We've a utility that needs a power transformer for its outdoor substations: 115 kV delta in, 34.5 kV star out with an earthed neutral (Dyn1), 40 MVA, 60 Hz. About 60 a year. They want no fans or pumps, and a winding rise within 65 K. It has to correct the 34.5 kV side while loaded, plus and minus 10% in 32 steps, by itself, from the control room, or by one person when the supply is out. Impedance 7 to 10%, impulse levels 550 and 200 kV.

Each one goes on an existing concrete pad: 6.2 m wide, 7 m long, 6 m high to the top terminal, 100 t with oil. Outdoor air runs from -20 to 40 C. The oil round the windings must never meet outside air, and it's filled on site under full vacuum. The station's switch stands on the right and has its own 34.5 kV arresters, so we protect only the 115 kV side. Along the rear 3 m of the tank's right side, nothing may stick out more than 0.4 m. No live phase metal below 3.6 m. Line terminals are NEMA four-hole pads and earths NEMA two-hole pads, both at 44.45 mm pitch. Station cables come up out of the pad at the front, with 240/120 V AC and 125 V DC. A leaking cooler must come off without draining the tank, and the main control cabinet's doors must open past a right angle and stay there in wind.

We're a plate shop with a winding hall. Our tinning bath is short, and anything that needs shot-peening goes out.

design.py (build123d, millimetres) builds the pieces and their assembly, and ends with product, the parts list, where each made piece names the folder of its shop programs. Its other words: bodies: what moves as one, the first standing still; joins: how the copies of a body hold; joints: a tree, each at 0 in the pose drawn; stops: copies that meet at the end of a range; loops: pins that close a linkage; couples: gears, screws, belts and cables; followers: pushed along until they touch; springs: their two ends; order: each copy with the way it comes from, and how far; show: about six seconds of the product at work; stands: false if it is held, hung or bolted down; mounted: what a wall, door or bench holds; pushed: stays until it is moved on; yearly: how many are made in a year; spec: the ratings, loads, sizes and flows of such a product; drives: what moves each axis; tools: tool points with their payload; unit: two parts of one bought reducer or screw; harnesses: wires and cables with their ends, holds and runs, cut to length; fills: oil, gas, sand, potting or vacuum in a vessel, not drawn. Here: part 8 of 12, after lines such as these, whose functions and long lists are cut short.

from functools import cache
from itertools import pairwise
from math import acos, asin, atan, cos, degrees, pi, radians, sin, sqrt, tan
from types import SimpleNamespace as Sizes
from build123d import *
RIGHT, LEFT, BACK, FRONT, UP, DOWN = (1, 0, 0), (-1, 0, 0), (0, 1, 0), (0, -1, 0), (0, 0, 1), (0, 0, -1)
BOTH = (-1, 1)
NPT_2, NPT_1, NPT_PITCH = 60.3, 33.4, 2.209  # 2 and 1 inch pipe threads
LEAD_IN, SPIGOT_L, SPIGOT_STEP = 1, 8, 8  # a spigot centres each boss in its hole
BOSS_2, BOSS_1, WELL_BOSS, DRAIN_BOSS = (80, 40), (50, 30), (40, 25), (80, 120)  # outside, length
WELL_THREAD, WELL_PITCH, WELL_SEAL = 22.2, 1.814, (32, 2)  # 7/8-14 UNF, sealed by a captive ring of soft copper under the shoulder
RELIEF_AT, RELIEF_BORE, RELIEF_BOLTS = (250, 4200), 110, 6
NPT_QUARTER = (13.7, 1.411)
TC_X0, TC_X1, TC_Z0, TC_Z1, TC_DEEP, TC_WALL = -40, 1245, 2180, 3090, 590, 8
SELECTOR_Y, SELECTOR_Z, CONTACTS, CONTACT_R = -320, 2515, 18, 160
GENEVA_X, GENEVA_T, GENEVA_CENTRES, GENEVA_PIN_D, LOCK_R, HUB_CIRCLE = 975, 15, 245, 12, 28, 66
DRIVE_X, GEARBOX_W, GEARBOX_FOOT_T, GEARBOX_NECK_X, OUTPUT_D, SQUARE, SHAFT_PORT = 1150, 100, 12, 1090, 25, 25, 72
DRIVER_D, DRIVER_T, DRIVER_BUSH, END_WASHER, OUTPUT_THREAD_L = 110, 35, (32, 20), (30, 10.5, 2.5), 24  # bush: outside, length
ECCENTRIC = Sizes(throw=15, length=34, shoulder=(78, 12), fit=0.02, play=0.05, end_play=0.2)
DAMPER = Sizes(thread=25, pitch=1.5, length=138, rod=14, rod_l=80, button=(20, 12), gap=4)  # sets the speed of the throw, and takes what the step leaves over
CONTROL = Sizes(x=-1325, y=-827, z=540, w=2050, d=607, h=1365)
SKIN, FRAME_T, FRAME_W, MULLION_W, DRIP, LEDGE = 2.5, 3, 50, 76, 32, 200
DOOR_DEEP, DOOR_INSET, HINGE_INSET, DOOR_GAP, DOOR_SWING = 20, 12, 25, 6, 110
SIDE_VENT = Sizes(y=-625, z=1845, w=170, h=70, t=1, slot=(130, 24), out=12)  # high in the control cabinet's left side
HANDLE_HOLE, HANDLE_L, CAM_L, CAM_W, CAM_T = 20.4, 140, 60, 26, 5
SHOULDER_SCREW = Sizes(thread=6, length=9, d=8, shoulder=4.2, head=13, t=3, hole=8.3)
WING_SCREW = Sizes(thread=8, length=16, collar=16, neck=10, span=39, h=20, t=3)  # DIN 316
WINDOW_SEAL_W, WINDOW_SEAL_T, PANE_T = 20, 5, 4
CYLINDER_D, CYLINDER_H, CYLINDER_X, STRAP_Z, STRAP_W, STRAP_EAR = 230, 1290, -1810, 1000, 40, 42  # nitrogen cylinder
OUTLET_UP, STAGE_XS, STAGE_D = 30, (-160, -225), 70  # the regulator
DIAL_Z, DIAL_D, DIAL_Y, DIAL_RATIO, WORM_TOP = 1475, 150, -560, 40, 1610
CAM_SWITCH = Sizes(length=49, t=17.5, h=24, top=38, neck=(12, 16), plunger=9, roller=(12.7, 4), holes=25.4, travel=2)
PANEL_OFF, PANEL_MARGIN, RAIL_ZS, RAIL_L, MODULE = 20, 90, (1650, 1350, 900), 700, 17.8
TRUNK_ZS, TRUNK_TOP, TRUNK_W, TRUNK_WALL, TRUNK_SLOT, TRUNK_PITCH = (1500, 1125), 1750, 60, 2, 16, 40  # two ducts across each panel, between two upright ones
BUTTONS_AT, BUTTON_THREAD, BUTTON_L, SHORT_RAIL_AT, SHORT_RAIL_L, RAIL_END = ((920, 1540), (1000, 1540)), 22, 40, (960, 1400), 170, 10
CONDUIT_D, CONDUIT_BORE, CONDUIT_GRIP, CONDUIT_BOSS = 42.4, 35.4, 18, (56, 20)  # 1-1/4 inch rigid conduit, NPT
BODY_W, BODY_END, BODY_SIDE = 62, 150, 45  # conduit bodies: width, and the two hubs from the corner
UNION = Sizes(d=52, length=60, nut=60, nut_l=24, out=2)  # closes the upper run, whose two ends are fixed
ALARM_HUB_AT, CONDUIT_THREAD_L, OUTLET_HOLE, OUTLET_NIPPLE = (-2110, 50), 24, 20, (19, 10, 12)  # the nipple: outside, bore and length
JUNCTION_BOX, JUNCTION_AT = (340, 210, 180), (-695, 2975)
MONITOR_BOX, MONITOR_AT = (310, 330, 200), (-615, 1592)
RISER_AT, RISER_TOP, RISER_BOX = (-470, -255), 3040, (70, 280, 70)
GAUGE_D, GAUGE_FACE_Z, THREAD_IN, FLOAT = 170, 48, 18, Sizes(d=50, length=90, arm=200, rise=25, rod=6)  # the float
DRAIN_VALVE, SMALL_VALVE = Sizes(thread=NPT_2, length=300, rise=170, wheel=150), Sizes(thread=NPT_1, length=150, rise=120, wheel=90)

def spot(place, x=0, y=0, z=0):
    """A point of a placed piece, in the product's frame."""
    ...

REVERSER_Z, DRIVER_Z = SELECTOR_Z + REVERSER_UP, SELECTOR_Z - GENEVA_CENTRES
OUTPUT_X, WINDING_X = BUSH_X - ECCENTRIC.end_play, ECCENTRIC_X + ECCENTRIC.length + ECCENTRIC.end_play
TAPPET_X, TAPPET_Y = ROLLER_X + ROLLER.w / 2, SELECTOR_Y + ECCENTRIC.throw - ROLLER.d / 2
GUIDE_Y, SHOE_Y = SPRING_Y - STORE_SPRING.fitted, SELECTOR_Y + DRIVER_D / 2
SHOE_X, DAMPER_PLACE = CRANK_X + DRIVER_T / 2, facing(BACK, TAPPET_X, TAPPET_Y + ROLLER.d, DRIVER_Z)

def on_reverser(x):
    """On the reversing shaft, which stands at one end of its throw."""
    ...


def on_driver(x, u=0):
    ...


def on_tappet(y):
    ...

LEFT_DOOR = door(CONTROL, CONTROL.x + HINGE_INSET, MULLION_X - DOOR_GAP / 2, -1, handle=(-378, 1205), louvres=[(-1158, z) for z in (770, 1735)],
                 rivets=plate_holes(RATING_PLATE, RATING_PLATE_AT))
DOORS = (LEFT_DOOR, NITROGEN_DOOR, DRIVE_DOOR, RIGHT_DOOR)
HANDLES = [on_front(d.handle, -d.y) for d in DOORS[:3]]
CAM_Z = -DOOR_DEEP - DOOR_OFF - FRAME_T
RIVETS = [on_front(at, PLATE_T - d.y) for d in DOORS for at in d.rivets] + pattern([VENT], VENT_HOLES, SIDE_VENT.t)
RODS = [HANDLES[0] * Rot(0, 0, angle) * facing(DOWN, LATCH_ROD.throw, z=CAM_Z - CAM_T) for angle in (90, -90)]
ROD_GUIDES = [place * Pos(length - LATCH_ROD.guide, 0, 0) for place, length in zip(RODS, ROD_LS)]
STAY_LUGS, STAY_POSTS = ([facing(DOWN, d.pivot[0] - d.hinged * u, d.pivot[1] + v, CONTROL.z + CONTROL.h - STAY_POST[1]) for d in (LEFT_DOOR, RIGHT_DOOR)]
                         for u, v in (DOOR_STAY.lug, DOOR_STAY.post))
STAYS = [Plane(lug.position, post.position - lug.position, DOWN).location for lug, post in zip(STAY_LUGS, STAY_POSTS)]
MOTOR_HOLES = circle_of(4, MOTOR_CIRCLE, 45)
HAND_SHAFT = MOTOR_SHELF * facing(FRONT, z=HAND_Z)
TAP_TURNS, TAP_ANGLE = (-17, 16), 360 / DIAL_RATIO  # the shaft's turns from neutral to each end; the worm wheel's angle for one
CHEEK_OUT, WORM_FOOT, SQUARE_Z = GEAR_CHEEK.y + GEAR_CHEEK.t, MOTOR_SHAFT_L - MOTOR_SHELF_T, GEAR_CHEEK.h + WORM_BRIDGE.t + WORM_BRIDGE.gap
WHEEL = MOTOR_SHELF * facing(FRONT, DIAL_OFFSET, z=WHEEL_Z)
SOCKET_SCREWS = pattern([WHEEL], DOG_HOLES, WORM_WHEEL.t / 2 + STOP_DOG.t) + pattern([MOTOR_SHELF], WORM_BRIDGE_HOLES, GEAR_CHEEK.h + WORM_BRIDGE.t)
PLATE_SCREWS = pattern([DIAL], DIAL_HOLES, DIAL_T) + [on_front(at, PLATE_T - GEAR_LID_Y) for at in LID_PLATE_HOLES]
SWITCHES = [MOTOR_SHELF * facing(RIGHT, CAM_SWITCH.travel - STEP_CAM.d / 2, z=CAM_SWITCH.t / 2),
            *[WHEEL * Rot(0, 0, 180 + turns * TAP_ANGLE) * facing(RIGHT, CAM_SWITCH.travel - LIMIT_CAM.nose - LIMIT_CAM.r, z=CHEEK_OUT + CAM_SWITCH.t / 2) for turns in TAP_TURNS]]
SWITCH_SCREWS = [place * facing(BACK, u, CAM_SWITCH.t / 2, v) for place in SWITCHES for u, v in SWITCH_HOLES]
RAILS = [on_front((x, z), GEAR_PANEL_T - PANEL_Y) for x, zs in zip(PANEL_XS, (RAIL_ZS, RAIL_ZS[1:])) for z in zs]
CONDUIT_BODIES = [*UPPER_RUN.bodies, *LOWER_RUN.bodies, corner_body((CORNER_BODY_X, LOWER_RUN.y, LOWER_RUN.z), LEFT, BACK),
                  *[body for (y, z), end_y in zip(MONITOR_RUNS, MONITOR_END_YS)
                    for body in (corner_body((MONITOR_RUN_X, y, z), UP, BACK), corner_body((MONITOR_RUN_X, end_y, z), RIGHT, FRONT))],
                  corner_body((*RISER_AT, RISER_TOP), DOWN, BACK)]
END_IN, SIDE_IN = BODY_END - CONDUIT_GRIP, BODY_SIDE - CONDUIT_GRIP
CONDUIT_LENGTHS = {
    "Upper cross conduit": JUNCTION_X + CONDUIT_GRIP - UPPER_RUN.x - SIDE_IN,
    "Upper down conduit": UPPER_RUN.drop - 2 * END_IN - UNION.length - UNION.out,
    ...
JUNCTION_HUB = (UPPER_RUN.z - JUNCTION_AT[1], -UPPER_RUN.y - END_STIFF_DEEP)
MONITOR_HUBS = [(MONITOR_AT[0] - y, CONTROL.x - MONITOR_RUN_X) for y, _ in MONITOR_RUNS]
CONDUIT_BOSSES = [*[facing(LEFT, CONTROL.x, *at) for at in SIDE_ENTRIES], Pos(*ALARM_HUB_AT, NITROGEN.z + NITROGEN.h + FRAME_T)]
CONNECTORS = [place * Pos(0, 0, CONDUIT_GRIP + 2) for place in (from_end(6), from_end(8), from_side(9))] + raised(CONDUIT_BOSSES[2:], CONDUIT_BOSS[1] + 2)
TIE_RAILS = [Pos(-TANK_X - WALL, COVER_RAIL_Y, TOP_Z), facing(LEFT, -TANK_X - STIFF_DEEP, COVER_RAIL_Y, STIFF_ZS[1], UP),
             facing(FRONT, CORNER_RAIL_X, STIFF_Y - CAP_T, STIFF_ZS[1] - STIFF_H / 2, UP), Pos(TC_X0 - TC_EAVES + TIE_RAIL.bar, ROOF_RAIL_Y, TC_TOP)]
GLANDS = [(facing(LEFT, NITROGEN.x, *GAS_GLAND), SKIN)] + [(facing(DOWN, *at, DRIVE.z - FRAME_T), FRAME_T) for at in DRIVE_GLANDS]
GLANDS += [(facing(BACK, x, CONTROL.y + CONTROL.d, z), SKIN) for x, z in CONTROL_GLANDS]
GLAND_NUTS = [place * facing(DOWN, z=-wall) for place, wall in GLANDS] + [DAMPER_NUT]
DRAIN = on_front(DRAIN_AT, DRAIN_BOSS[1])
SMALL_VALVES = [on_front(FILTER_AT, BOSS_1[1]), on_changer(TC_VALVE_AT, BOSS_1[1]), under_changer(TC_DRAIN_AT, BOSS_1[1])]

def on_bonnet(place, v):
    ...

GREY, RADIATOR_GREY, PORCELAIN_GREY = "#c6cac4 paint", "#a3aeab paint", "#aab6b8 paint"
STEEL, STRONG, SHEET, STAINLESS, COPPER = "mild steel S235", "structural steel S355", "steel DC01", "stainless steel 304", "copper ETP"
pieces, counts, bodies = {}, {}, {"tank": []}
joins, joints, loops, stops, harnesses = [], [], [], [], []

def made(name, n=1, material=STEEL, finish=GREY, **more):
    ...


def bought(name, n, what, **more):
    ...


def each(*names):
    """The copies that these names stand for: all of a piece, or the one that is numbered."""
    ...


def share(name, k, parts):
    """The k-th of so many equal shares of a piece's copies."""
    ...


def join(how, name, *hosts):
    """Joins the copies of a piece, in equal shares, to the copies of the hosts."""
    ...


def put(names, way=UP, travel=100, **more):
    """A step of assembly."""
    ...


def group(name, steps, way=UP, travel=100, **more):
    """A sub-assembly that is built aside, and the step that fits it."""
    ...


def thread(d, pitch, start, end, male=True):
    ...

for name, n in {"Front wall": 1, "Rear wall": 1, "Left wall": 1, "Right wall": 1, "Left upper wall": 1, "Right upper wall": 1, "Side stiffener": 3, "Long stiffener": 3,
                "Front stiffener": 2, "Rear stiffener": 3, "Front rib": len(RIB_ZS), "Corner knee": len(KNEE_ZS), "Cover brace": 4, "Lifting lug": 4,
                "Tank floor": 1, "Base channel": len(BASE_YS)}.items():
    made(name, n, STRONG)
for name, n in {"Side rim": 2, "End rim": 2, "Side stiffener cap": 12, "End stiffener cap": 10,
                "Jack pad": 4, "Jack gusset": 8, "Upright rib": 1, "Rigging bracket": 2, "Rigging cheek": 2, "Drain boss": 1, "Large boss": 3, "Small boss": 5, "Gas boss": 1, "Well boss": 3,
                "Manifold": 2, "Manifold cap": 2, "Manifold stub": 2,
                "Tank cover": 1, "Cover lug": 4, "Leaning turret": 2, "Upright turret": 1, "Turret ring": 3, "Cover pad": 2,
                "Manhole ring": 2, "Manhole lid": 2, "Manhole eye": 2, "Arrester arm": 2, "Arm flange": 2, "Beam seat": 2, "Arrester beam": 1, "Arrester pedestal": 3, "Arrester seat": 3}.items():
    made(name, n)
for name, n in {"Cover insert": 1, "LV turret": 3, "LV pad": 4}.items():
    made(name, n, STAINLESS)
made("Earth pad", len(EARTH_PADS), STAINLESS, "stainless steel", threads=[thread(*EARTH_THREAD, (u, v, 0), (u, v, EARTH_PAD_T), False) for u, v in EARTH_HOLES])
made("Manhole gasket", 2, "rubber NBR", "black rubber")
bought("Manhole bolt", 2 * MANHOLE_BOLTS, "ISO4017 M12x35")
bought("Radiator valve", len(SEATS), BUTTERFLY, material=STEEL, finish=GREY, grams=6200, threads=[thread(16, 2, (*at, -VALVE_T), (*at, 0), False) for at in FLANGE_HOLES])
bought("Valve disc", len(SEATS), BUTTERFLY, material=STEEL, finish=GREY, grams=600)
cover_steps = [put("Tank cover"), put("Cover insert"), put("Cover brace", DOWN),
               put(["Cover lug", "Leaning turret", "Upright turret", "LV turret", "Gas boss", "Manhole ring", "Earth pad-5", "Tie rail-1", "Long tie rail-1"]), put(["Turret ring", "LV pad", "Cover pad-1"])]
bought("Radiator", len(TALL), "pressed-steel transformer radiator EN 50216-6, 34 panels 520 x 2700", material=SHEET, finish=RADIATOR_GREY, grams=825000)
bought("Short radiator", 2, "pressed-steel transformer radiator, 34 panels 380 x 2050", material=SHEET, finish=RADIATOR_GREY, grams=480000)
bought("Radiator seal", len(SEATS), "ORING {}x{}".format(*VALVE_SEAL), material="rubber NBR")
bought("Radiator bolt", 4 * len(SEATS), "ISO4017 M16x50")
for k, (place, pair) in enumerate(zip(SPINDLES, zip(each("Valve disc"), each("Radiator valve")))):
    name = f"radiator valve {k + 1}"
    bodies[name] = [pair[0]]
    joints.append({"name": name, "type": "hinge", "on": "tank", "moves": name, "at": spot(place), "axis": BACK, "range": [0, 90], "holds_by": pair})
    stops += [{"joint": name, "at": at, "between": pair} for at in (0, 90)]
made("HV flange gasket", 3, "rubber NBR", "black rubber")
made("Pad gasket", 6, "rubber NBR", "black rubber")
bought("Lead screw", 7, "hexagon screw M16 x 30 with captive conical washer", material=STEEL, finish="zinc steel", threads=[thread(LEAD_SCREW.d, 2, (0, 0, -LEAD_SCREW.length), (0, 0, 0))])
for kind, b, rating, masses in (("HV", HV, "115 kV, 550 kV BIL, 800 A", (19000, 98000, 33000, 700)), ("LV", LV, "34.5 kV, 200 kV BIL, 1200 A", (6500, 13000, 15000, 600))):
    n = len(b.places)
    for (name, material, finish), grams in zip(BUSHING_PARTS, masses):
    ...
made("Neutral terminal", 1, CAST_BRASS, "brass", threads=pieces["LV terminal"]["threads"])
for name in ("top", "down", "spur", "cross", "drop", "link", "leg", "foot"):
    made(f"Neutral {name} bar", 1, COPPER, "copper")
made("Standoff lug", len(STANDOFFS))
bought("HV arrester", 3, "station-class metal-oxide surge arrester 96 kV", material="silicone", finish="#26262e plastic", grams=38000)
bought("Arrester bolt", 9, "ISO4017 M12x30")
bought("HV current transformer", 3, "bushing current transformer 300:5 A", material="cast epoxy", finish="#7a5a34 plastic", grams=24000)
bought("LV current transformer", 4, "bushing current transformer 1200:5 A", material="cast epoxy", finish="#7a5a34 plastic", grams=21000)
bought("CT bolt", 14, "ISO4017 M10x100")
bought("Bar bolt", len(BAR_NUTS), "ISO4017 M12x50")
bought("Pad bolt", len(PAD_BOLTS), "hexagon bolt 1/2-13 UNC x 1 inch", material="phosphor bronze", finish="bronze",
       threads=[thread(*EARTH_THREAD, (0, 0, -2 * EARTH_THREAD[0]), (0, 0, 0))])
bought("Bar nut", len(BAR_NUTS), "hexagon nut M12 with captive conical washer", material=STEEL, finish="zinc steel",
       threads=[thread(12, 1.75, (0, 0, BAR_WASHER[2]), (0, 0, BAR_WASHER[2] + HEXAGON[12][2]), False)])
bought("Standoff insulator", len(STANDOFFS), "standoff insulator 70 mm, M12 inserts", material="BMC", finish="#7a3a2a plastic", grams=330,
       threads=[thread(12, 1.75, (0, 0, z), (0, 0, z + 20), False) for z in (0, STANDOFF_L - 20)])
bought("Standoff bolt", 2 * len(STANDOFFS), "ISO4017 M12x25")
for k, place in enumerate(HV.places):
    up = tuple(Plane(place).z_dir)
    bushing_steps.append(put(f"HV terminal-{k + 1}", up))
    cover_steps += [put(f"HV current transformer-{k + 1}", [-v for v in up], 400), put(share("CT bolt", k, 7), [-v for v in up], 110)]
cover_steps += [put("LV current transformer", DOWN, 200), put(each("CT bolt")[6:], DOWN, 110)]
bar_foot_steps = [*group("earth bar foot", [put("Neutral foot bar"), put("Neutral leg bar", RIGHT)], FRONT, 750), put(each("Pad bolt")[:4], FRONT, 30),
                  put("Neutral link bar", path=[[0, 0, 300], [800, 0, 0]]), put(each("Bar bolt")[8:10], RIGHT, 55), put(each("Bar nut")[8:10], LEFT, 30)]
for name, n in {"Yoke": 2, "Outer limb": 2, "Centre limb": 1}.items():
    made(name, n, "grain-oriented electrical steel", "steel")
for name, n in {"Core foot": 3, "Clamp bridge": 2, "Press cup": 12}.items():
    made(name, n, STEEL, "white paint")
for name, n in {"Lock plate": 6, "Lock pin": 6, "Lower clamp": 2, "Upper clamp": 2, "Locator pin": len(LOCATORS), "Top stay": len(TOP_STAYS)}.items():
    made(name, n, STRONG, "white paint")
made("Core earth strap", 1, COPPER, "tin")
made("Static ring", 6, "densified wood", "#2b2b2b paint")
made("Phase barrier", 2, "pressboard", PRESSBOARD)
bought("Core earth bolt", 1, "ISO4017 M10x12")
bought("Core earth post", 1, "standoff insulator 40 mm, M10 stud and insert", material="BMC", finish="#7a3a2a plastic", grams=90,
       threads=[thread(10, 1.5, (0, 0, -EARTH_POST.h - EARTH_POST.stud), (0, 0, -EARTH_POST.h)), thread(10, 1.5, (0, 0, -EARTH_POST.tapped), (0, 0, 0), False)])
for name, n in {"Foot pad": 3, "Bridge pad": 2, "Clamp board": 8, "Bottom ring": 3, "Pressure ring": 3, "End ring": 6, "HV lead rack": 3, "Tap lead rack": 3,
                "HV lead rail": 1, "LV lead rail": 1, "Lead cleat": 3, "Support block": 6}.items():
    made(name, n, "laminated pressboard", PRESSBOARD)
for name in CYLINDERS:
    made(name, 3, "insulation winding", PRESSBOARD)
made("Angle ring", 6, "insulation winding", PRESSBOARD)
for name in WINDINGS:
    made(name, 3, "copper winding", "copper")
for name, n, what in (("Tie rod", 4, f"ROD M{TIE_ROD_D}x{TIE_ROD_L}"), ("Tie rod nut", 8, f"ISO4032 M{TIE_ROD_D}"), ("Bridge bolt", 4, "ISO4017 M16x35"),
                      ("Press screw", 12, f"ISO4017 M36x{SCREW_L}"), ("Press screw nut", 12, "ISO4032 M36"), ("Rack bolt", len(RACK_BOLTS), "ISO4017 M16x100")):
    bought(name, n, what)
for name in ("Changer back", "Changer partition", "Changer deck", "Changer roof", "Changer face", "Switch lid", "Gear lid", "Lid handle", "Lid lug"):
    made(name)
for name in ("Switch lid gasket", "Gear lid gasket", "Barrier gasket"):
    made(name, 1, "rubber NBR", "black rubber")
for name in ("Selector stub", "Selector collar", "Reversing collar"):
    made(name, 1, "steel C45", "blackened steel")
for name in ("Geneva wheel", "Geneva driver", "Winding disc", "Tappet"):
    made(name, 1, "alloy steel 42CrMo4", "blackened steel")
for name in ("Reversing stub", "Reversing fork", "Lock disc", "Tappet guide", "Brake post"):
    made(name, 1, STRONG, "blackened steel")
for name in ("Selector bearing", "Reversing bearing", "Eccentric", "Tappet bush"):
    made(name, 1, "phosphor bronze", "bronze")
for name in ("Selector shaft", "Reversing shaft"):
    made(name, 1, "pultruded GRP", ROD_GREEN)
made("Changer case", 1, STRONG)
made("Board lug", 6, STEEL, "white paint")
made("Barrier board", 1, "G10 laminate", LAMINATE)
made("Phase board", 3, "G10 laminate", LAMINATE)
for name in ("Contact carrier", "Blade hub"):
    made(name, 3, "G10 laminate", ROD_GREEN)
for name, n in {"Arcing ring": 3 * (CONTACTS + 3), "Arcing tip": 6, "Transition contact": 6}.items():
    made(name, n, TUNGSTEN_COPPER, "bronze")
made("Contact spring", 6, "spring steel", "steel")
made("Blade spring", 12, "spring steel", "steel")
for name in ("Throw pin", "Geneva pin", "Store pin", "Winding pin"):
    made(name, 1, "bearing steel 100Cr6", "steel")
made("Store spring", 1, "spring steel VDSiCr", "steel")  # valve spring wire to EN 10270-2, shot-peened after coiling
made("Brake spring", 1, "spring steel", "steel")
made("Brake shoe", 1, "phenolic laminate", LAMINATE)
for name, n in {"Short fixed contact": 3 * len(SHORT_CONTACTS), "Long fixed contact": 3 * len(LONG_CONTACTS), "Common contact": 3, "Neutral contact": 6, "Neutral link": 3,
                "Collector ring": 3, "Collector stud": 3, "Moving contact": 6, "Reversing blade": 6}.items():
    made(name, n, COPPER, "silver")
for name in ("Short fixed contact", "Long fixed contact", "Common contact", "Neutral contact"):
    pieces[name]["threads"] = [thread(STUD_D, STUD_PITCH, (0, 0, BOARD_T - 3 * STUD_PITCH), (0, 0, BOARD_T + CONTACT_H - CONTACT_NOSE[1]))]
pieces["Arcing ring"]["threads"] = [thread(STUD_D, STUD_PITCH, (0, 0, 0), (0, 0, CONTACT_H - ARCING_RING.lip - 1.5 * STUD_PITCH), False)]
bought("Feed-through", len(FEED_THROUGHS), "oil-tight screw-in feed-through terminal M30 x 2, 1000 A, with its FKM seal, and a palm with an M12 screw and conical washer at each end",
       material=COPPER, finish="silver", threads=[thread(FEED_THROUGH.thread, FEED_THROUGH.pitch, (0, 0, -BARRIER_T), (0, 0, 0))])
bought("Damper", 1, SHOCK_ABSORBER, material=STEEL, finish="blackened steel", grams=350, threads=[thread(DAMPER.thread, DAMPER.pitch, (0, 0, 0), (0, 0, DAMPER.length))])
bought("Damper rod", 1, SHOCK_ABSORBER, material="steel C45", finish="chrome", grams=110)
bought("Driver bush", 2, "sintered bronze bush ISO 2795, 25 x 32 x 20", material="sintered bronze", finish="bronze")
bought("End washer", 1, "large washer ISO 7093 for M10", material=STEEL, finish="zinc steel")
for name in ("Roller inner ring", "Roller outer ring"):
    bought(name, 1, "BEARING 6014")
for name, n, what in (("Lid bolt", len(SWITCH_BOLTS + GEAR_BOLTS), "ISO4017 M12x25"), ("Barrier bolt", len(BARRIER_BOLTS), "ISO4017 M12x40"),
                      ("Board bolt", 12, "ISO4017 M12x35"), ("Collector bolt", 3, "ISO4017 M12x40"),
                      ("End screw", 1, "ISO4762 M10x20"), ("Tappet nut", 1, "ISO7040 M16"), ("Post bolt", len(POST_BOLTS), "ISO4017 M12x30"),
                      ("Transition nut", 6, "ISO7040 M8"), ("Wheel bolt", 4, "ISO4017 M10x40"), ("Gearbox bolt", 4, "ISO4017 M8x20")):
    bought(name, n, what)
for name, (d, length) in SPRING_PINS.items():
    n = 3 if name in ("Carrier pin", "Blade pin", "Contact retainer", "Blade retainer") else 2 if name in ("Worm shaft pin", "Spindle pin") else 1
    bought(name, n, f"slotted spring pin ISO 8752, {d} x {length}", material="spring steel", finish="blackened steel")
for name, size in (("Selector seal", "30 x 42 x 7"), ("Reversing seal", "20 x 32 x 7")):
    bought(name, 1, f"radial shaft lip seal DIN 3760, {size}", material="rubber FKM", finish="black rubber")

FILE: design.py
bought("Transition resistor", 6, "edge-wound power resistor 0.2 ohm, short duty, M8 stud", material="nichrome", finish="steel", grams=260, threads=[thread(8, 1.25, (0, 0, 0), (0, 0, -15))])
for name, finish, grams in (("Bevel gearbox", "#35507a paint", 5200), ("Gearbox output", "steel", 470), ("Gearbox input", "steel", 700)):
    bought(name, 1, "right-angle bevel gearbox 1:1, 100 N m", material="cast iron", finish=finish, grams=grams)
pieces["Gearbox output"]["threads"] = [thread(10, 1.5, (OUTPUT_X - DRIVE_X, 0, 0), (OUTPUT_X + OUTPUT_THREAD_L - DRIVE_X, 0, 0), False)]
for name, *hosts in (("Changer back", "Front wall"), ("Changer case", "Changer back"), ("Changer partition", "Changer case"), ("Changer partition", "Changer back"),
                     ("Changer deck", "Changer case"), ("Changer deck", "Changer partition"), ("Changer face", "Changer case"), ("Changer roof", "Changer case"),
                     *[(f"Changer {a}", f"Changer {b}") for a, b in (("face", "partition"), ("face", "deck"), ("deck", "back"), ("roof", "partition"), ("roof", "back"))],
                     ("Changer roof", "Changer face"), ("Board lug", "Changer case", "Changer deck"), ("Standoff lug-1", "Changer roof"),
                     ("Lid handle", "Switch lid"), ("Lid lug", "Switch lid"), ("Reversing fork", "Reversing stub")):
    join("weld", name, *hosts)
for name, host in (("Selector bearing", "Changer partition"), ("Reversing bearing", "Changer partition"), ("Carrier pin", "Contact carrier"), ("Carrier pin", "Selector shaft"),
                   ("Selector seal", "Selector bearing"), ("Reversing seal", "Reversing bearing"), ("Contact retainer", "Contact carrier"), ("Blade retainer", "Blade hub"),
                   ("Blade pin", "Blade hub"), ("Blade pin", "Reversing shaft"), ("Selector stub pin", "Selector stub"), ("Selector stub pin", "Selector shaft"),
                   ("Reversing stub pin", "Reversing stub"), ("Reversing stub pin", "Reversing shaft"), ("Throw pin", "Geneva wheel"), ("Geneva pin", "Geneva driver"),
                   ("Selector collar pin", "Selector collar"), ("Selector collar pin", "Selector stub"), ("Reversing collar pin", "Reversing collar"),
                   ("Reversing collar pin", "Reversing stub"), ("Driver pin", "Winding disc"), ("Driver pin", "Gearbox output"), ("Driver bush-1", "Geneva driver"),
                   ("Store pin", "Eccentric"), ("Winding pin", "Winding disc"), ("Roller inner ring", "Eccentric"), ("Tappet bush", "Tappet guide")):
    join("press", name, host)
for name, host in (("Collector stud", "Collector ring"), ("Common contact", "Neutral link"), ("Neutral contact", "Neutral link"), ("Arcing tip", "Moving contact")):
    join("solder", name, host)  # silver-brazed with the torch, as are the leads, before they go into the boards
for name, host in (("Switch lid gasket", "Changer face"), ("Barrier gasket", "Changer back")):
    join("glue", name, host)
# The screws of the selector and the spring store are set with threadlocker
bodies["selector"] = each("Selector shaft", "Contact carrier", "Carrier pin", "Moving contact", "Arcing tip", "Contact retainer", *share("Blade spring", 0, 2), "Contact spring",
                          "Transition contact", "Transition nut", "Transition resistor", "Selector stub", "Selector stub pin", "Selector collar", "Selector collar pin",
                          "Lock disc", "Geneva wheel", "Throw pin", "Wheel bolt")
bodies["reversing switch"] = each("Reversing shaft", "Reversing blade", *share("Blade spring", 1, 2), "Blade hub", "Blade retainer", "Blade pin", "Reversing stub",
                                  "Reversing stub pin", "Reversing collar", "Reversing collar pin", "Reversing fork")
bodies["geneva driver"] = each("Geneva driver", "Geneva pin", "Driver bush-1")
bodies["winder"] = each("Gearbox output", "Winding disc", "Winding pin", "Driver pin", "End washer", "End screw")
bodies["eccentric"] = each("Eccentric", "Store pin", "Roller inner ring")
bodies["roller"] = each("Roller outer ring")
bodies["tappet"] = each("Tappet", "Tappet nut")
bodies["damper"] = each("Damper rod")
for name, z in (("winder", DRIVER_Z), ("eccentric", DRIVER_Z), ("geneva driver", DRIVER_Z), ("selector", SELECTOR_Z), ("reversing switch", REVERSER_Z)):
    joints.append({"name": name, "type": "hinge", "on": "tank", "moves": name, "at": [GENEVA_X, SELECTOR_Y, z], "axis": RIGHT})
joints += [{"name": "roller", "type": "hinge", "on": "eccentric", "moves": "roller", "at": spot(on_driver(TAPPET_X, ECCENTRIC.throw)), "axis": RIGHT},
           {"name": "tappet", "type": "slide", "on": "tank", "moves": "tappet", "at": spot(on_tappet(GUIDE_Y)), "axis": FRONT, "range": [0, 2 * ECCENTRIC.throw]},
           {"name": "damper", "type": "slide", "on": "tank", "moves": "damper", "at": spot(DAMPER_PLACE, z=DAMPER.rod_l / 2), "axis": FRONT, "range": [0, 2 * ECCENTRIC.throw]}]
# The case is welded, stress-relieved and machined by itself, and then seal-welded to the tank round its back plate
changer_case_steps = [put(name, FRONT, TC_DEEP) for name in ("Changer back", "Changer case", "Changer partition", "Changer deck", "Board lug", "Changer face")]
changer_case_steps += [put("Changer roof", FRONT, 700), put(["Standoff lug-1", "Tie rail-4"])]
SWUNG = Plane(on_reverser(0))
insert_steps = [put(["Selector shaft", "Reversing shaft"])]
for k in range(3):
    phase = lambda *names: [copy for name in names for copy in share(name, k, 3)]
    insert_steps += group(f"phase board {k + 1}", [
        put(phase("Phase board")), put(phase("Short fixed contact", "Long fixed contact"), LEFT),
        *group(f"neutral link {k + 1}", [put(phase("Neutral link")), put(phase("Common contact", "Neutral contact"), LEFT)], LEFT), put(phase("Arcing ring"), RIGHT),
        *group(f"collector {k + 1}", [put(phase("Collector ring")), put(phase("Collector stud"), LEFT)], RIGHT), put(phase("Collector bolt"), LEFT)], RIGHT, 800)
    fingers = [step for finger, tip, way in zip(phase("Moving contact"), phase("Arcing tip"), (FRONT, BACK)) for step in group(finger.lower(), [put(finger), put(tip, way)], LEFT)]
    insert_steps += group(f"contact arm {k + 1}", [
        put(phase("Contact carrier")), put(phase("Contact spring") + share("Blade spring", k, 6), LEFT), *fingers, put(phase("Contact retainer"), FRONT),
        put(phase("Transition contact"), LEFT), put(phase("Transition nut", "Transition resistor"), RIGHT)], RIGHT, 800)
    insert_steps += group(f"reversing arm {k + 1}", [put(phase("Blade hub")), put(share("Blade spring", 3 + k, 6), LEFT), *[put(blade, LEFT) for blade in phase("Reversing blade")],
                                                     put(phase("Blade retainer"), SWUNG.y_dir)], RIGHT, 800)
    insert_steps += [put(phase("Carrier pin"), FRONT), put(phase("Blade pin"), -SWUNG.x_dir)]
OUT, FROM_TANK = [0, -TC_DEEP, 0], [[0, 150, 0], [0, 0, 1700]]
store_steps = [put(["Bevel gearbox", "Gearbox output", "Gearbox input"]), *group("winder", [put("Winding disc"), put("Winding pin", LEFT)], LEFT), put("Driver pin", FRONT),
               *group("eccentric", [put("Eccentric"), put("Store pin", LEFT), put(["Roller inner ring", "Roller outer ring"], RIGHT)], LEFT),
               *group("driver", [put("Geneva driver"), put("Driver bush-1", RIGHT), put("Geneva pin", LEFT)], LEFT), put("End washer", LEFT), put("End screw", LEFT)]
changer_steps = [*[put([f"Selector {name}", f"Reversing {name}"], path=[[100 * side, 0, 0], OUT]) for name, side in zip(("bearing", "seal"), BOTH)],
                 put("Barrier gasket", path=FROM_TANK), *group("barrier", [put("Barrier board"), put("Feed-through", BACK)], path=FROM_TANK), put("Barrier bolt", path=FROM_TANK),
                 *group("switch insert", insert_steps, FRONT, 650), put("Board bolt", RIGHT, 50), put(["Selector collar", "Reversing collar"], path=[[0, -100, 0], [-60, 0, 0], OUT]),
                 *group("fork", [put("Reversing stub"), put("Reversing fork", RIGHT)], path=[[185, 0, 0], OUT]), put("Selector stub", path=[[184, 0, 0], OUT]),
                 *[put([f"{name} stub pin", f"{name} collar pin"], path=[Vector(way) * 100, [-60, 0, 0], OUT]) for name, way in (("Selector", FRONT), ("Reversing", -SWUNG.x_dir))],
                 *group("geneva wheel", [put("Geneva wheel"), put(["Throw pin", "Lock disc"], LEFT)], path=[[30, 0, 0], OUT]), put("Wheel bolt", RIGHT, 50),
                 *group("brake", [put("Brake post"), put("Brake spring", FRONT), put("Brake shoe", FRONT), put(["Damper", "Damper rod"], BACK),
                                  put(f"Gland nut-{len(GLAND_NUTS)}", BACK)], path=[[0, 0, 60], OUT]), put(share("Post bolt", 1, 2), DOWN),
                 *group("bevel gear", store_steps, path=[[18, 0, 0], [0, 0, 90], OUT]), put("Gearbox bolt", path=[[0, 0, 200], OUT]),
                 *group("spring cartridge", [put("Tappet guide"), *[put(name, BACK, 250) for name in ("Tappet bush", "Store spring", "Tappet")], put("Tappet nut", FRONT)],
                        path=[[0, 0, 60], OUT]), put(share("Post bolt", 0, 2), DOWN),
                 put(["Switch lid gasket", "Gear lid gasket"], FRONT),
                 *group("switch lid", [put("Switch lid"), put(["Lid handle", "Lid lug"], FRONT)], FRONT), put("Gear lid", FRONT), put("Lid bolt", FRONT, 40)]

# Cabinets and doors
CABINETS = ("Control", "Nitrogen", "Drive")
DOOR_NAMES = ("Left door", "Nitrogen door", "Drive door", "Right door")
for cabinet, name in zip(CABINETS, DOOR_NAMES):
    made(name, 1, SHEET)
    for part in ("shell", "frame", "roof", "floor"):
        made(f"{cabinet} {part}", 1, SHEET)
    made(f"{cabinet} hinge bar", 2 if cabinet == "Control" else 1)
    made(f"{cabinet} door seal", 1, "foam", "black rubber")
    for part in ("hinge bar", "frame", "roof", "floor"):
        join("weld", f"{cabinet} {part}", f"{cabinet} shell")
    join("glue", f"{cabinet} door seal", f"{cabinet} frame")
for name in ("Right door", "Astragal", "Cylinder strap"):
    made(name, 1, SHEET)
for name, n in {"Cabinet bracket": 4, "Cabinet eye": 2, "Outrigger": 2, "Stand arm": 1, "Stand shelf": 1, "Stand column": 1, "Drive stay": 1, "Shaft guard": 1, "Panel bearer": 4,
                "Rod guide": 2, "Rod keeper": 2, "Stay lug": 2, "Stay post": 2, "Motor shelf": 1, "Gear cheek": 2, "Crank boss": 1, "Dial bracket": 1}.items():
    made(name, n)

bought("Side vent", 1, f"louvre plate {SIDE_VENT.w} x {SIDE_VENT.h} with insect screen", material=STAINLESS, finish=GREY)
for name, n in {"Rating plate": 1, "Gas system plate": 1, "Changer plate": 2}.items():
    made(name, n, STAINLESS, "#726c68 paint")
for window in ("Gas window", "Drive window"):
    bought(f"{window} seal", 1, f"glazing rubber for {SKIN} mm sheet and a {PANE_T} mm pane, cut to the {window.lower()}", material="rubber EPDM", finish="black rubber")
    made(f"{window} pane", 1, "acrylic", "clear")
for name, n in {"Latch cam": 2, "Rod cam": 1, "Upper latch rod": 1, "Lower latch rod": 1, "Door stay": 2}.items():
    made(name, n, STAINLESS, "stainless steel")
bought("Shoulder screw", 6, "slotted shoulder screw DIN 923, M6", material=STEEL, finish="zinc steel",
       threads=[thread(SHOULDER_SCREW.thread, 1, (0, 0, -SHOULDER_SCREW.length), (0, 0, 0))])
bought("Wing screw", 2, "wing screw DIN 316, M8 x 16", material=STAINLESS, finish="stainless steel", threads=[thread(WING_SCREW.thread, 1.25, (0, 0, -WING_SCREW.length), (0, 0, 0))])
made("Drive tube", 1, STAINLESS, "stainless steel")
made("Position dial", 1, "aluminium 5052-H32", "aluminium")
made("Position pointer", 1, "aluminium 5052-H32", "red paint")
made("Gear panel", 2, SHEET, "white paint")
for name, grams in (("Hinge pin half", 280), ("Hinge socket half", 90)):
    bought(name, 8, "stop hinge 20 x 120, 110 degrees, with one weld-on and one screw-on leaf", material=STEEL, finish=GREY, grams=grams)
bought("Hinge screw", 16, "ISO7045 M5x12")
bought("Earth stud", 2 * len(DOORS) + 1, "weld-on earth stud M6 x 20 with a contact foot, washer and two nuts", material=STEEL, finish="copper", grams=15)
made("Filter mat", 6, "felt", "white plastic")
join("weld", "Earth stud", *DOOR_NAMES, *[f"{cabinet} shell" for cabinet in (*CABINETS, "Control", "Control")])
join("glue", "Filter mat", *[name for d, name in zip(DOORS, DOOR_NAMES) if d.louvres])
bought("Handle housing", 3, "padlocking quarter-turn L handle", material="zinc", finish="chrome", grams=150, threads=[thread(20, 2.5, (0, 0, -1), (0, 0, -18))])
bought("Door handle", 3, "padlocking quarter-turn L handle", material="zinc", finish="chrome", grams=330, threads=[thread(6, 1, (0, 0, CAM_Z - CAM_T), (0, 0, CAM_Z + 12), False)])
for name, n, what in (("Handle nut", 3, "ISO4035 M20"), ("Cam bolt", 3, "ISO4017 M6x12"), ("Strap bolt", 2, "ISO4017 M8x16"), ("Strap nut", 2, "ISO4032 M8"),
                      ("Shelf bolt", 4, "ISO4017 M8x12"), ("Motor bolt", 4, "ISO4017 M8x20"), ("Pointer bolt", 1, "ISO4017 M6x12"),
                      ("Socket screw", len(SOCKET_SCREWS), "ISO4762 M6x35"), ("Switch screw", len(SWITCH_SCREWS), "ISO7045 M4x25"),
                      ("Plate rivet", len(RIVETS), "RIVET 3x3.5"), ("Plate screw", len(PLATE_SCREWS), "ISO7045 M3x8"),
                      ("Panel bolt", 8, "ISO4017 M8x20"), ("Rail bolt", 2 * len(RAILS) + 2, "ISO4017 M5x10"), ("Regulator bolt", 4, "ISO4017 M5x10")):
    bought(name, n, what)
bought("Stop finger", 2, "hardened dowel pin 10 m6 x 40 to ISO 8734", material="bearing steel 100Cr6", finish="steel", grams=24)
bought("Nitrogen cylinder", 1, "nitrogen cylinder 44 litres, 150 bar, with valve", material=STEEL, finish="#2c3a34 paint", grams=60000,
       threads=[thread(24, 1.814, (-18, 0, CYLINDER_H + OUTLET_UP), (0, 0, CYLINDER_H + OUTLET_UP), False)])
bought("Gas regulator", 1, "two-stage nitrogen regulator with gauges and alarm contacts, 3.5 kPa", material="brass C360", finish="brass", grams=2200,
       threads=[thread(24, 1.814, (-18, 0, 0), (-2, 0, 0)), thread(*NPT_QUARTER, *[(STAGE_XS[1], 0, z - STAGE_D / 2) for z in (1, 15)], False)])
bought("Tank pressure gauge", 1, "pressure and vacuum gauge 100 mm with bleeder valve, 45 kPa, 1/4 NPT", material="brass C360", finish="chrome", grams=700,
       threads=[thread(*NPT_QUARTER, (0, 0, -4), (0, 0, 12))])
MOTOR = "helical brake gear motor 240 V 250 W with thermal cut-out and lockable hand release, 30 rpm, flange 160"
bought("Gear motor", 1, MOTOR, material="cast iron", finish="#35507a paint", grams=19000, threads=[thread(8, 1.25, (*at, -15), (*at, 0), False) for at in MOTOR_HOLES])
bought("Motor shaft", 1, MOTOR, material="steel C45", finish="steel", grams=300)
for name in ("Worm shaft", "Drive square", "Pointer spindle", "Spindle sleeve", "Stop dog", "Limit cam", "Worm bridge"):
    made(name, 1, "steel C45", "blackened steel")
for name in ("Bevel wheel", "Bevel pinion", "Hand shaft"):
    made(name, 1, "alloy steel 42CrMo4", "blackened steel")
made("Worm wheel", 1, "phosphor bronze", "bronze")
for name, n, size in (("Spindle bush", 2, "20 x 26 x 10"), ("Hand shaft bush", 1, "16 x 22 x 40")):
    bought(name, n, f"sintered bronze bush, {size}", material="sintered bronze", finish="bronze")
ROLLER_SWITCH = "snap-action limit switch with roller plunger, change-over, 240 V 15 A"
bought("Cam switch", len(SWITCHES), ROLLER_SWITCH, material="bakelite", finish="black plastic", grams=45)
bought("Switch plunger", len(SWITCHES), ROLLER_SWITCH, material=STAINLESS, finish="stainless steel", grams=15)
bought("Crank interlock", 1, "inductive proximity switch M12 x 1, two wires, normally closed, 240 V", material="brass C360", finish="chrome", grams=40,
       threads=[thread(12, 1, (0, 0, -8), (0, 0, 0))])
bought("Guard plug", 1, "rubber blanking plug for a hole of 10", material="rubber EPDM", finish="#c6cac4 plastic")
join("press", "Guard plug", "Shaft guard")
made("Crank peg")
for name in ("Hand crank", "Crank socket"):
    made(name, 1, STRONG, "zinc steel")
join("weld", "Hand crank", "Crank socket")
join("weld", "Crank peg", "Drive floor")
join("rests", "Crank socket", "Drive floor")
join("rests", "Crank socket", "Crank peg")
bought("Voltage regulator", 1, "tap changer control relay 24 V 10 W, in its flanged case", material=SHEET, finish="dark grey paint", grams=2200)
bought("Wiring duct", 2, f"slotted wiring duct {TRUNK_W} x {TRUNK_W} with cover, backed with foam tape, 2.8 m cut in four", material="PVC", finish="#8b9094 plastic")
join("glue", "Wiring duct", "Gear panel")
bought("DIN rail", len(RAILS), f"DIN rail 35 x 7.5, {RAIL_L} long", material=SHEET, finish="zinc steel", grams=260)
bought("Short DIN rail", 1, f"DIN rail 35 x 7.5, {SHORT_RAIL_L} long", material=SHEET, finish="zinc steel", grams=60)
made("Button plate")
for name, what, finish in (("Step switch", "22 mm selector switch for raise and lower, spring return, 240 V 6 A", "black plastic"),
                           ("Stop button", "22 mm emergency stop button, normally closed, 240 V 6 A", "#c0281e plastic")):
    bought(name, 1, what, material="PA6 V0", finish=finish, grams=50, threads=[thread(BUTTON_THREAD, 1, (0, 0, -1), (0, 0, -BUTTON_L))])
bought("Button nut", 2, "panel nut M22 x 1", material="brass C360", finish="chrome", grams=8, threads=[thread(BUTTON_THREAD, 1, (0, 0, 0), (0, 0, 4), False)])
bought("Cabinet lamp", 1, "LED cabinet lamp 240 V 5 W with switch and magnet feet", material="PC", finish="white plastic", grams=200)
join("magnet", "Cabinet lamp", "Control roof")
RAIL_DEVICES = (("Supply isolator", 1, "DIN-rail switch disconnector 240 V 40 A", 280), ("Circuit breaker", 5, "DIN-rail circuit breaker, two poles, 240 V 10 A", 240),
                ("Power supply", 1, "DIN-rail power supply 240 V to 24 V 60 W", 600), ("Motor contactor", 2, "DIN-rail reversing contactor 240 V 12 A", 350),
                ("Trip relay", 4, "DIN-rail auxiliary relay 125 V DC", 150), ("Earth terminal", 1, "DIN-rail protective earth terminal 16 mm2", 60),
                ("Drive heater", 1, "DIN-rail PTC heater 240 V 50 W with thermostat and thermal fuse", 300), ("Drive terminals", 1, "DIN-rail terminal blocks 2.5 mm2, 12 ways", 100),
                ("Cabinet heater", 1, "DIN-rail PTC heater 240 V 150 W with thermostat and thermal fuse", 500), ("Terminal strip", 2, "DIN-rail terminal blocks 6 mm2, 75 ways", 1100),
                ("DC breaker", 1, "DIN-rail circuit breaker, two poles, 125 V DC 6 A", 240))
for name, n, what, grams in RAIL_DEVICES:
    bought(name, n, what, material="PA6 V0", finish="#8b9094 plastic", grams=grams)
for name, *rails in (("Supply isolator", 1), ("Circuit breaker", 1), ("Power supply", 1), ("Earth terminal", 3), ("Motor contactor", 4), ("Trip relay", 2),
                     ("DC breaker", 2), ("Cabinet heater", 4), ("Terminal strip", 3, 5), ("Drive heater", 6), ("Drive terminals", 6)):
    join("snap", name, *[each("DIN rail", "Short DIN rail")[k - 1] for k in rails])
for name, *hosts in (("Cabinet bracket", "Front wall"), ("Cabinet bracket", "Control shell"), ("Outrigger", "Front wall"), ("Outrigger", "Nitrogen shell"),
                     ("Stand arm", "Front wall"), ("Stand shelf", "Stand arm"), ("Standoff lug-2", "Drive shell"), ("Stand column", "Stand shelf"), ("Stand column", "Drive floor"),
                     ("Drive stay", "Front wall"), ("Drive stay", "Drive shell"), ("Shaft guard", "Drive roof"), ("Panel bearer", "Control shell"), ("Astragal", "Right door"),
                     ("Shaft guard", "Changer case"), ("Cabinet eye", "Control roof"), ("Button plate", "Drive shell"), ("Hinge socket half", *DOOR_NAMES),
                     ("Rod guide", "Left door"), ("Rod keeper", "Control frame"), ("Stay lug", "Left door", "Right door"), ("Stay post", "Control roof"),
                     ("Gear cheek", "Motor shelf"), ("Crank boss", "Gear cheek-1"), ("Dial bracket", "Gear cheek-1")):
    join("weld", name, *hosts)
for window, name in (("Gas window", "Nitrogen door"), ("Drive window", "Drive door")):
    join("snap", f"{window} seal", name)
    join("snap", f"{window} pane", f"{window} seal")
for name, *hosts in (("Drive pin", "Gearbox input"), ("Worm shaft pin", "Worm shaft"), ("Worm shaft pin", "Bevel wheel", "Drive square"), ("Stop finger", "Worm shaft"),
                     ("Spindle pin", "Pointer spindle"), ("Spindle pin", "Worm wheel", "Limit cam"), ("Pinion pin", "Hand shaft"), ("Pinion pin", "Bevel pinion"),
                     ("Driver bush-2", "Worm bridge"), ("Spindle bush", "Gear cheek"), ("Hand shaft bush", "Crank boss")):
    join("press", name, *hosts)
join("rests", "Nitrogen cylinder", "Nitrogen floor")

DOOR_TRIM = (["Rating plate", "Rod guide", "Stay lug-1", *each("Shoulder screw")[2:5]], ["Gas system plate", "Gas window seal", "Gas window pane"],
             ["Changer plate-1", "Drive window seal", "Drive window pane"], ["Astragal", "Stay lug-2", "Shoulder screw-6"])
DOOR_CAMS = each("Rod cam", "Latch cam")
DOOR_MATS = (share("Filter mat", 0, 3), share("Filter mat", 1, 3), [], share("Filter mat", 2, 3))
# The small doors and the turned handles are held by hand; a shut latch is held by the seal's pressure on its cam
LATCHES = ("control latch", "nitrogen latch", "drive latch")
for k, (d, name, trim) in enumerate(zip(DOORS, DOOR_NAMES, DOOR_TRIM)):
    body = name.lower()
    bodies[body] = each(name, *trim, *DOOR_MATS[k], f"Earth stud-{k + 1}", *share("Hinge socket half", k, 4))
    joints.append({"name": body, "type": "hinge", "on": "tank", "moves": body, "at": spot(d.hinges[0]), "axis": [0, 0, d.hinged], "range": [0, DOOR_SWING],
                   "holds_by": [f"{part}-{1 + (d.hinged > 0)}" for part in ("Wing screw", "Door stay")] if d.cabinet is CONTROL else "hand",
                   "after": {LATCHES[k]: 90} if d.handle else {LATCHES[0]: 90, "left door": 90}})
    stops += [{"joint": body, "at": at, "between": [f"Hinge socket half-{2 * k + 1}", f"Hinge pin half-{2 * k + 1}"]} for at in (0, DOOR_SWING)]
    if d.handle:
        bodies[body] += [f"Handle housing-{k + 1}", f"Handle nut-{k + 1}", *share("Plate rivet", k, 4)]
        bodies[LATCHES[k]] = [f"Door handle-{k + 1}", DOOR_CAMS[k], f"Cam bolt-{k + 1}"]
        joints.append({"name": LATCHES[k], "type": "hinge", "on": body, "moves": LATCHES[k], "at": spot(HANDLES[k]), "axis": BACK, "range": [0, 90], "holds_by": "hand"})
        stops += [{"joint": LATCHES[k], "at": at, "between": [f"Door handle-{k + 1}", f"Handle housing-{k + 1}"]} for at in (0, 90)]
bodies[LATCHES[0]] += each("Shoulder screw")[:2]
for body, copy, on, guide, pivot, pin in zip(("upper latch rod", "lower latch rod", "left stay", "right stay"), each("Upper latch rod", "Lower latch rod", "Door stay"),
                                             (LATCHES[0], LATCHES[0], "left door", "right door"), ("left door", "left door", "tank", "tank"), RODS + STAYS, ROD_GUIDES + STAY_POSTS):
    bodies[body], link = [copy], Plane(pivot)
    joints.append({"name": body, "type": "hinge", "on": on, "moves": body, "at": spot(pivot), "axis": tuple(link.z_dir)})
    loops.append({"between": [body, guide], "type": "slot", "at": spot(pin), "axis": tuple(link.z_dir), "along": tuple(link.x_dir)})
bodies["drive shaft"] = each("Motor shaft", "Bevel wheel", "Worm shaft", "Stop finger", "Drive square", "Worm shaft pin", "Drive tube", "Drive pin", "Gearbox input")
bodies["hand shaft"] = each("Hand shaft", "Bevel pinion", "Pinion pin")
bodies["pointer"] = each("Pointer spindle", "Worm wheel", "Stop dog", *each("Socket screw")[:2], "Spindle sleeve", "Limit cam", "Spindle pin", "Position pointer", "Pointer bolt")
joints += [{"name": "tap drive", "type": "hinge", "on": "tank", "moves": "drive shaft", "at": [DRIVE_X, SELECTOR_Y, WORM_TOP], "axis": UP, "range": [360 * turns for turns in TAP_TURNS]},
           {"name": "pointer", "type": "hinge", "on": "tank", "moves": "pointer", "at": spot(WHEEL), "axis": FRONT},
           {"name": "hand shaft", "type": "hinge", "on": "tank", "moves": "hand shaft", "at": spot(HAND_SHAFT, z=CHEEK_OUT), "axis": FRONT}]
PLUNGERS = dict(zip(("step switch", "lower limit switch", "raise limit switch"), zip(each("Switch plunger"), each("Bevel wheel", "Limit cam", "Limit cam"))))
for (name, (plunger, _)), place in zip(PLUNGERS.items(), SWITCHES):
    bodies[name] = [plunger]
    joints.append({"name": name, "type": "slide", "on": "tank", "moves": name, "at": spot(place, z=-CAM_SWITCH.h), "axis": tuple(-Plane(place).z_dir), "range": [0, 2 * CAM_SWITCH.travel]})

cabinet_steps = [put(["Cabinet bracket", "Stand arm", "Drive stay", "Tie rail-3"], FRONT), put("Outrigger", LEFT, 300), put("Stand shelf", DOWN), put("Stand column"), *bar_foot_steps]
box_steps = {cabinet: [put(f"{cabinet} floor"), put(f"{cabinet} shell"), put(f"{cabinet} hinge bar", FRONT), put(f"{cabinet} frame", FRONT), put(f"{cabinet} roof"), *more]
             for cabinet, more in zip(CABINETS, ([put("Panel bearer", FRONT), put("Cabinet eye")], [], [put("Shaft guard"), put("Crank peg", path=[[0, 0, 60], OUT])]))}
box_steps["Drive"] += [put("Button plate", path=[[60, 0, 0], OUT]), put("Standoff lug-2", BACK)]
box_steps["Control"] += [put(keeper, path=[[0, 20, 100 * up], OUT]) for keeper, up in zip(each("Rod keeper"), BOTH)]
for k, (cabinet, d) in enumerate(zip((*CABINETS, "Control"), DOORS), len(DOORS) + 1):
    box_steps[cabinet].append(put(f"Earth stud-{k}", path=[[-60 * d.hinged, 0, 0], OUT]))
box_steps["Control"].append(put(each("Earth stud")[-1], path=[[0, -60, 0], [200, 0, 0], OUT]))
for cabinet in CABINETS:
    cabinet_steps += group(f"{cabinet.lower()} cabinet", box_steps[cabinet], FRONT, 900)
door_steps = [put([f"{cabinet} door seal" for cabinet in CABINETS], FRONT)]
for k, (d, name) in enumerate(zip(DOORS, DOOR_NAMES)):
    steps = [put(name), *[put(hinge, FRONT) for hinge in zip(share("Hinge pin half", k, 4), share("Hinge socket half", k, 4))], put(f"Earth stud-{k + 1}", BACK)]
    if d.cabinet is CONTROL:
        n = 1 + (d.hinged > 0)
        steps += [put([f"Stay lug-{n}", "Rod guide" if d.handle else "Astragal"], BACK), put(f"Door stay-{n}", DOWN), put(f"Stay post-{n}"),
                  put([f"Shoulder screw-{4 + n}", f"Wing screw-{n}"], DOWN)]
    if d.handle:
        steps += [put([f"Handle housing-{k + 1}", f"Door handle-{k + 1}"], FRONT), *[put(part, BACK) for part in (f"Handle nut-{k + 1}", DOOR_CAMS[k], f"Cam bolt-{k + 1}")],
                  put(DOOR_TRIM[k][0], FRONT), put(share("Plate rivet", k, 4), FRONT)]
    steps += [put(mat, BACK) for mat in DOOR_MATS[k]]
    if d.window:
        steps += [put(DOOR_TRIM[k][1], FRONT), put(DOOR_TRIM[k][2], BACK)]
    door_steps += [*group(name.lower(), steps, path=[[50 * d.hinged, 0, 0], *[[0, -40, 0], [0, 0, -FRAME_W - 5]] * (d.cabinet is CONTROL), OUT]),
                   put(share("Hinge screw", k, 4), (d.hinged, 0, 0), 20)]
    if d is LEFT_DOOR:
        door_steps += [put(rod, path=[[0, 20, 0], [0, 0, drop], [400, 0, 0], OUT]) for rod, drop in (("Upper latch rod", -60), ("Lower latch rod", 60), (each("Shoulder screw")[:4], 5))]
door_steps += [put("Side vent", LEFT, 30), put(share("Plate rivet", 3, 4), LEFT, 30)]
gear_steps = [put("Motor shelf"), put("Gear cheek"), put(["Crank boss", "Dial bracket", "Spindle bush-1"], FRONT), put("Spindle bush-2", BACK), put("Hand shaft bush", FRONT),
              put(["Gear motor", "Motor shaft"], DOWN), put(["Motor bolt", "Bevel wheel"], UP, 250), put("Bevel pinion", UP, 250), put("Hand shaft", FRONT, 150),
              *group("worm", [put("Worm shaft"), put("Stop finger", LEFT)], UP, 250), put(["Pinion pin", "Worm shaft pin-1"], LEFT),
              *group("worm wheel", [put("Worm wheel"), put("Stop dog", FRONT), put(each("Socket screw")[:2], FRONT)], RIGHT, 250), put("Spindle sleeve", UP, 250),
              put("Pointer spindle", FRONT, 350), put("Limit cam", FRONT, 200), put("Spindle pin"),
              *group("worm bridge", [put("Worm bridge"), put("Driver bush-2")]), put([*each("Socket screw")[2:], "Drive square"]), put("Worm shaft pin-2", LEFT),
              *[put(unit, way) for unit, way in zip(zip(each("Cam switch"), each("Switch plunger")), (LEFT, FRONT, FRONT))],
              put(each("Switch screw")[:2]), put(each("Switch screw")[2:], FRONT), put("Crank interlock", LEFT),
              put("Position dial", FRONT), put([*each("Plate screw")[:2], "Position pointer"], FRONT), put("Pointer bolt", FRONT)]
equipment_steps = [put("Nitrogen cylinder", path=[[0, 0, 60], OUT]), put("Gas regulator", LEFT, 25), put("Tank pressure gauge", DOWN, 20),
                   put("Cylinder strap", FRONT, 450), put("Strap bolt", FRONT, 30), put("Strap nut", BACK, 30),
                   put("Drive tube", path=[[0, 0, -600], OUT]), put("Drive pin", FRONT), put("Guard plug", FRONT),
                   *group("motor drive", gear_steps, path=[[0, 0, -45], [-10, 0, 0], OUT]),
                   put("Shelf bolt", BACK, 30), put("Changer plate-2", FRONT), put(each("Plate screw")[2:], FRONT),
                   put("Gear panel", FRONT, 700), put("Panel bolt", FRONT), put(["DIN rail", "Short DIN rail", "Voltage regulator", "Step switch", "Stop button"], FRONT),
                   put(["Regulator bolt", "Rail bolt"], FRONT), put("Button nut", path=[[0, 45, 0], [0, 0, -380], OUT]),
                   *group("hand crank", [put("Crank socket"), put("Hand crank")], path=[[0, 0, 60], OUT]),
                   *[put(name, FRONT) for name, *_ in RAIL_DEVICES], put("Wiring duct", FRONT, 700),
                   put("Cabinet lamp", path=[[0, 0, -60], [400, 0, 0], OUT])]

# Conduits, boxes, gauges and valves
def pipe_thread(d, start, end, male=True):
    return thread(d, WELL_PITCH if d == WELL_THREAD else NPT_PITCH, start, end, male)


def screwed_in(d):
    return [pipe_thread(d, (0, 0, -THREAD_IN), (0, 0, 4))]


for name, length in CONDUIT_LENGTHS.items():
    made(name, 2 if name == "Lower down conduit" else 1, threads=[pipe_thread(CONDUIT_D, (0, 0, z), (0, 0, z + CONDUIT_THREAD_L)) for z in (0, length - CONDUIT_THREAD_L)])
made("Conduit boss", len(CONDUIT_BOSSES))
made("Tie rail", len(TIE_RAILS))
made("Long tie rail")
made("Cable duct", 2)
for name, d, (_, length) in (("Conduit boss", CONDUIT_D, CONDUIT_BOSS), ("Large boss", NPT_2, BOSS_2), ("Small boss", NPT_1, BOSS_1), ("Gas boss", NPT_1, BOSS_1),
                             ("Well boss", WELL_THREAD, WELL_BOSS)):
    pieces[name]["threads"] = [pipe_thread(d, (0, 0, -SPIGOT_L), (0, 0, length), False)]
pieces["Drain boss"]["threads"] = [pipe_thread(NPT_2, (0, 0, DRAIN_BOSS[1] - BOSS_2[1]), (0, 0, DRAIN_BOSS[1]), False)]
bought("Conduit union", 1, "three-piece conduit union 1-1/4 NPT, male and female", material=STEEL, finish=GREY, grams=500,
       threads=[pipe_thread(CONDUIT_D, (0, 0, -CONDUIT_GRIP), (0, 0, 0)), pipe_thread(CONDUIT_D, (0, 0, UNION.length - CONDUIT_GRIP), (0, 0, UNION.length), False)])
bought("Conduit body", len(CONDUIT_BODIES), "conduit body LB 1-1/4 inch with cover", material="aluminium A380", finish=GREY, grams=600,
       threads=[pipe_thread(CONDUIT_D, (0, 0, END_IN), (0, 0, BODY_END), False), pipe_thread(CONDUIT_D, (SIDE_IN, 0, 0), (BODY_SIDE, 0, 0), False)])
bought("Junction box", 1, "weld-on steel junction box 340 x 210 x 180 with terminals and six conduit fittings", material=SHEET, finish=GREY, grams=6000,
       threads=[pipe_thread(CONDUIT_D, (-JUNCTION_BOX[0] / 2, *JUNCTION_HUB), (CONDUIT_GRIP - JUNCTION_BOX[0] / 2, *JUNCTION_HUB), False)])

bought("Riser box", 1, "weld-on steel pull box 70 x 70 x 280 with a 1-1/4 inch hub and two conduit fittings", material=SHEET, finish=GREY, grams=1500,
       threads=[pipe_thread(CONDUIT_D, (0, 0, RISER_BOX[1] - CONDUIT_GRIP), (0, 0, RISER_BOX[1]), False)])
bought("Probe box", 1, "weld-on steel pull box 80 x 70 x 55 with three conduit fittings", material=SHEET, finish=GREY, grams=500)
for name, n, kind in (("Hub connector", len(CONNECTORS), "male"), ("End connector", 1, "female")):
    bought(name, n, f"liquid-tight conduit connector, 1-1/4 NPT {kind}", material="zinc", finish=GREY, grams=220,
           threads=[pipe_thread(CONDUIT_D, (0, 0, -CONDUIT_GRIP), (0, 0, 0), kind == "male")])
MONITOR_UNIT = "oil and winding temperature monitor 125 V DC 15 W, in its steel case"
bought("Temperature monitor", 1, MONITOR_UNIT, material=SHEET, finish=GREY, grams=9000,
       threads=[pipe_thread(CONDUIT_D, (u, -MONITOR_BOX[1] / 2, v), (u, CONDUIT_GRIP - MONITOR_BOX[1] / 2, v), False) for u, v in MONITOR_HUBS])
bought("Monitor window", 1, MONITOR_UNIT, material="PC", finish="#2a2f3a plastic", grams=200)
bought("CT terminal box", 1, "weld-on current transformer feed-through box, 24 ways, with shorting terminals and two conduit fittings", material=SHEET, finish=GREY, grams=9000)
bought("Outlet box", 3, "weatherproof steel outlet box 120 V 20 A with ground-fault interrupter and lead", material=SHEET, finish=GREY, grams=900)
bought("Cable gland", len(GLANDS), "cable gland M25 x 1.5", material="brass C360", finish="nickel", grams=70, threads=[thread(25, 1.5, (0, 0, -13), (0, 0, 0))])
bought("Gland nut", len(GLAND_NUTS), "gland lock nut M25 x 1.5", material="brass C360", finish="nickel", grams=12, threads=[thread(25, 1.5, (0, 0, 0), (0, 0, 5), False)])
bought("Relief device", 2, "spring pressure relief device 70 kPa with alarm switch and semaphore", material="aluminium A380", finish=GREY, grams=7000)
bought("Relief bolt", 2 * RELIEF_BOLTS, "ISO4017 M12x40")
LARGE_VALVE, LITTLE_VALVE, GAUGE = "bronze globe valve 2 NPT with sampler and plug", "bronze globe valve 1 NPT with plug", "magnetic oil level gauge, 6 inch dial, with float and alarm contacts"
for name, n, what, d, material, grams in (("Drain valve", 1, LARGE_VALVE, NPT_2, "phosphor bronze", 7000), ("Filter valve", 3, LITTLE_VALVE, NPT_1, "phosphor bronze", 1600),
                                          ("Level gauge", 2, GAUGE, NPT_2, "aluminium A380", 1800), ("Pressure relay", 1, "rapid pressure rise relay with isolating valve, 2 NPT", NPT_2, "aluminium A380", 6000),
                                          ("Changer relay", 1, "tap changer pressure relay with isolating valve, 1 NPT", NPT_1, "aluminium A380", 4500),
                                          ("Thermometer probe", 3, "Pt100 probe in a 7/8-14 well, with captive copper sealing ring", WELL_THREAD, "brass C360", 400),
                                          ("Gas fitting", 1, "tube fitting 1 NPT to 12 mm", NPT_1, "brass C360", 200), ("Breather", 1, "silica gel breather 1 kg, 1 NPT", NPT_1, "aluminium A380", 2200)):
    bought(name, n, what, material=material, finish=GREY, grams=grams, threads=screwed_in(d))
bought("Drain wheel", 1, LARGE_VALVE, material="cast iron", finish=GREY, grams=600)
bought("Filter wheel", 3, LITTLE_VALVE, material="cast iron", finish=GREY, grams=300)
bought("Gauge face", 2, GAUGE, material="PC", finish="#3a3d55 plastic", grams=70)
CHANGER_BOSSES = ["Large boss-3", *each("Small boss")[1:]]
for name, *hosts in (("Tie rail", "Tank cover", "Side stiffener-2", "Side stiffener cap-4", "Changer roof"), ("Tie rail-2", "Side stiffener-3"), ("Tie rail-3", "Side stiffener cap-6"),
                     ("Long tie rail", "Tank cover"), ("Conduit boss", "Control shell", "Control shell", "Nitrogen roof"), ("Riser box", "Control roof"), ("Probe box", "Front stiffener-1"), ("Cable duct", "Control floor"), ("Outlet box", "Control floor"),
                     ("Junction box", "Front stiffener-2"), ("Temperature monitor", "Control shell"), ("CT terminal box", "Tank cover"), ("Cover pad-2", "Changer roof"),
                     *[(boss, "Changer case") for boss in CHANGER_BOSSES]):
    join("weld", name, *hosts)
# The stems rise as they turn, and stop after some five turns on their seats
for name, wheel, place in (("drain valve", "Drain wheel-1", on_bonnet(DRAIN, DRAIN_VALVE)),
                           *zip(("filter valve", "changer fill valve", "changer drain valve"), each("Filter wheel"), [on_bonnet(p, SMALL_VALVE) for p in SMALL_VALVES])):
    bodies[name] = [wheel]
    joints.append({"name": name, "type": "hinge", "on": "tank", "moves": name, "at": spot(place), "axis": tuple(Plane(place).z_dir)})
changer_case_steps += [put(CHANGER_BOSSES[:3], LEFT, 40), put(CHANGER_BOSSES[3:], DOWN), put("Cover pad-2")]
cover_steps.insert(3, put("CT terminal box"))
cabinet_steps += [put([*each("Conduit boss")[:2], "Tie rail-2"], LEFT), put(["Riser box", "Conduit boss-3"]), put("Outlet box", DOWN), put(["Junction box", "Probe box"], FRONT, 300)]
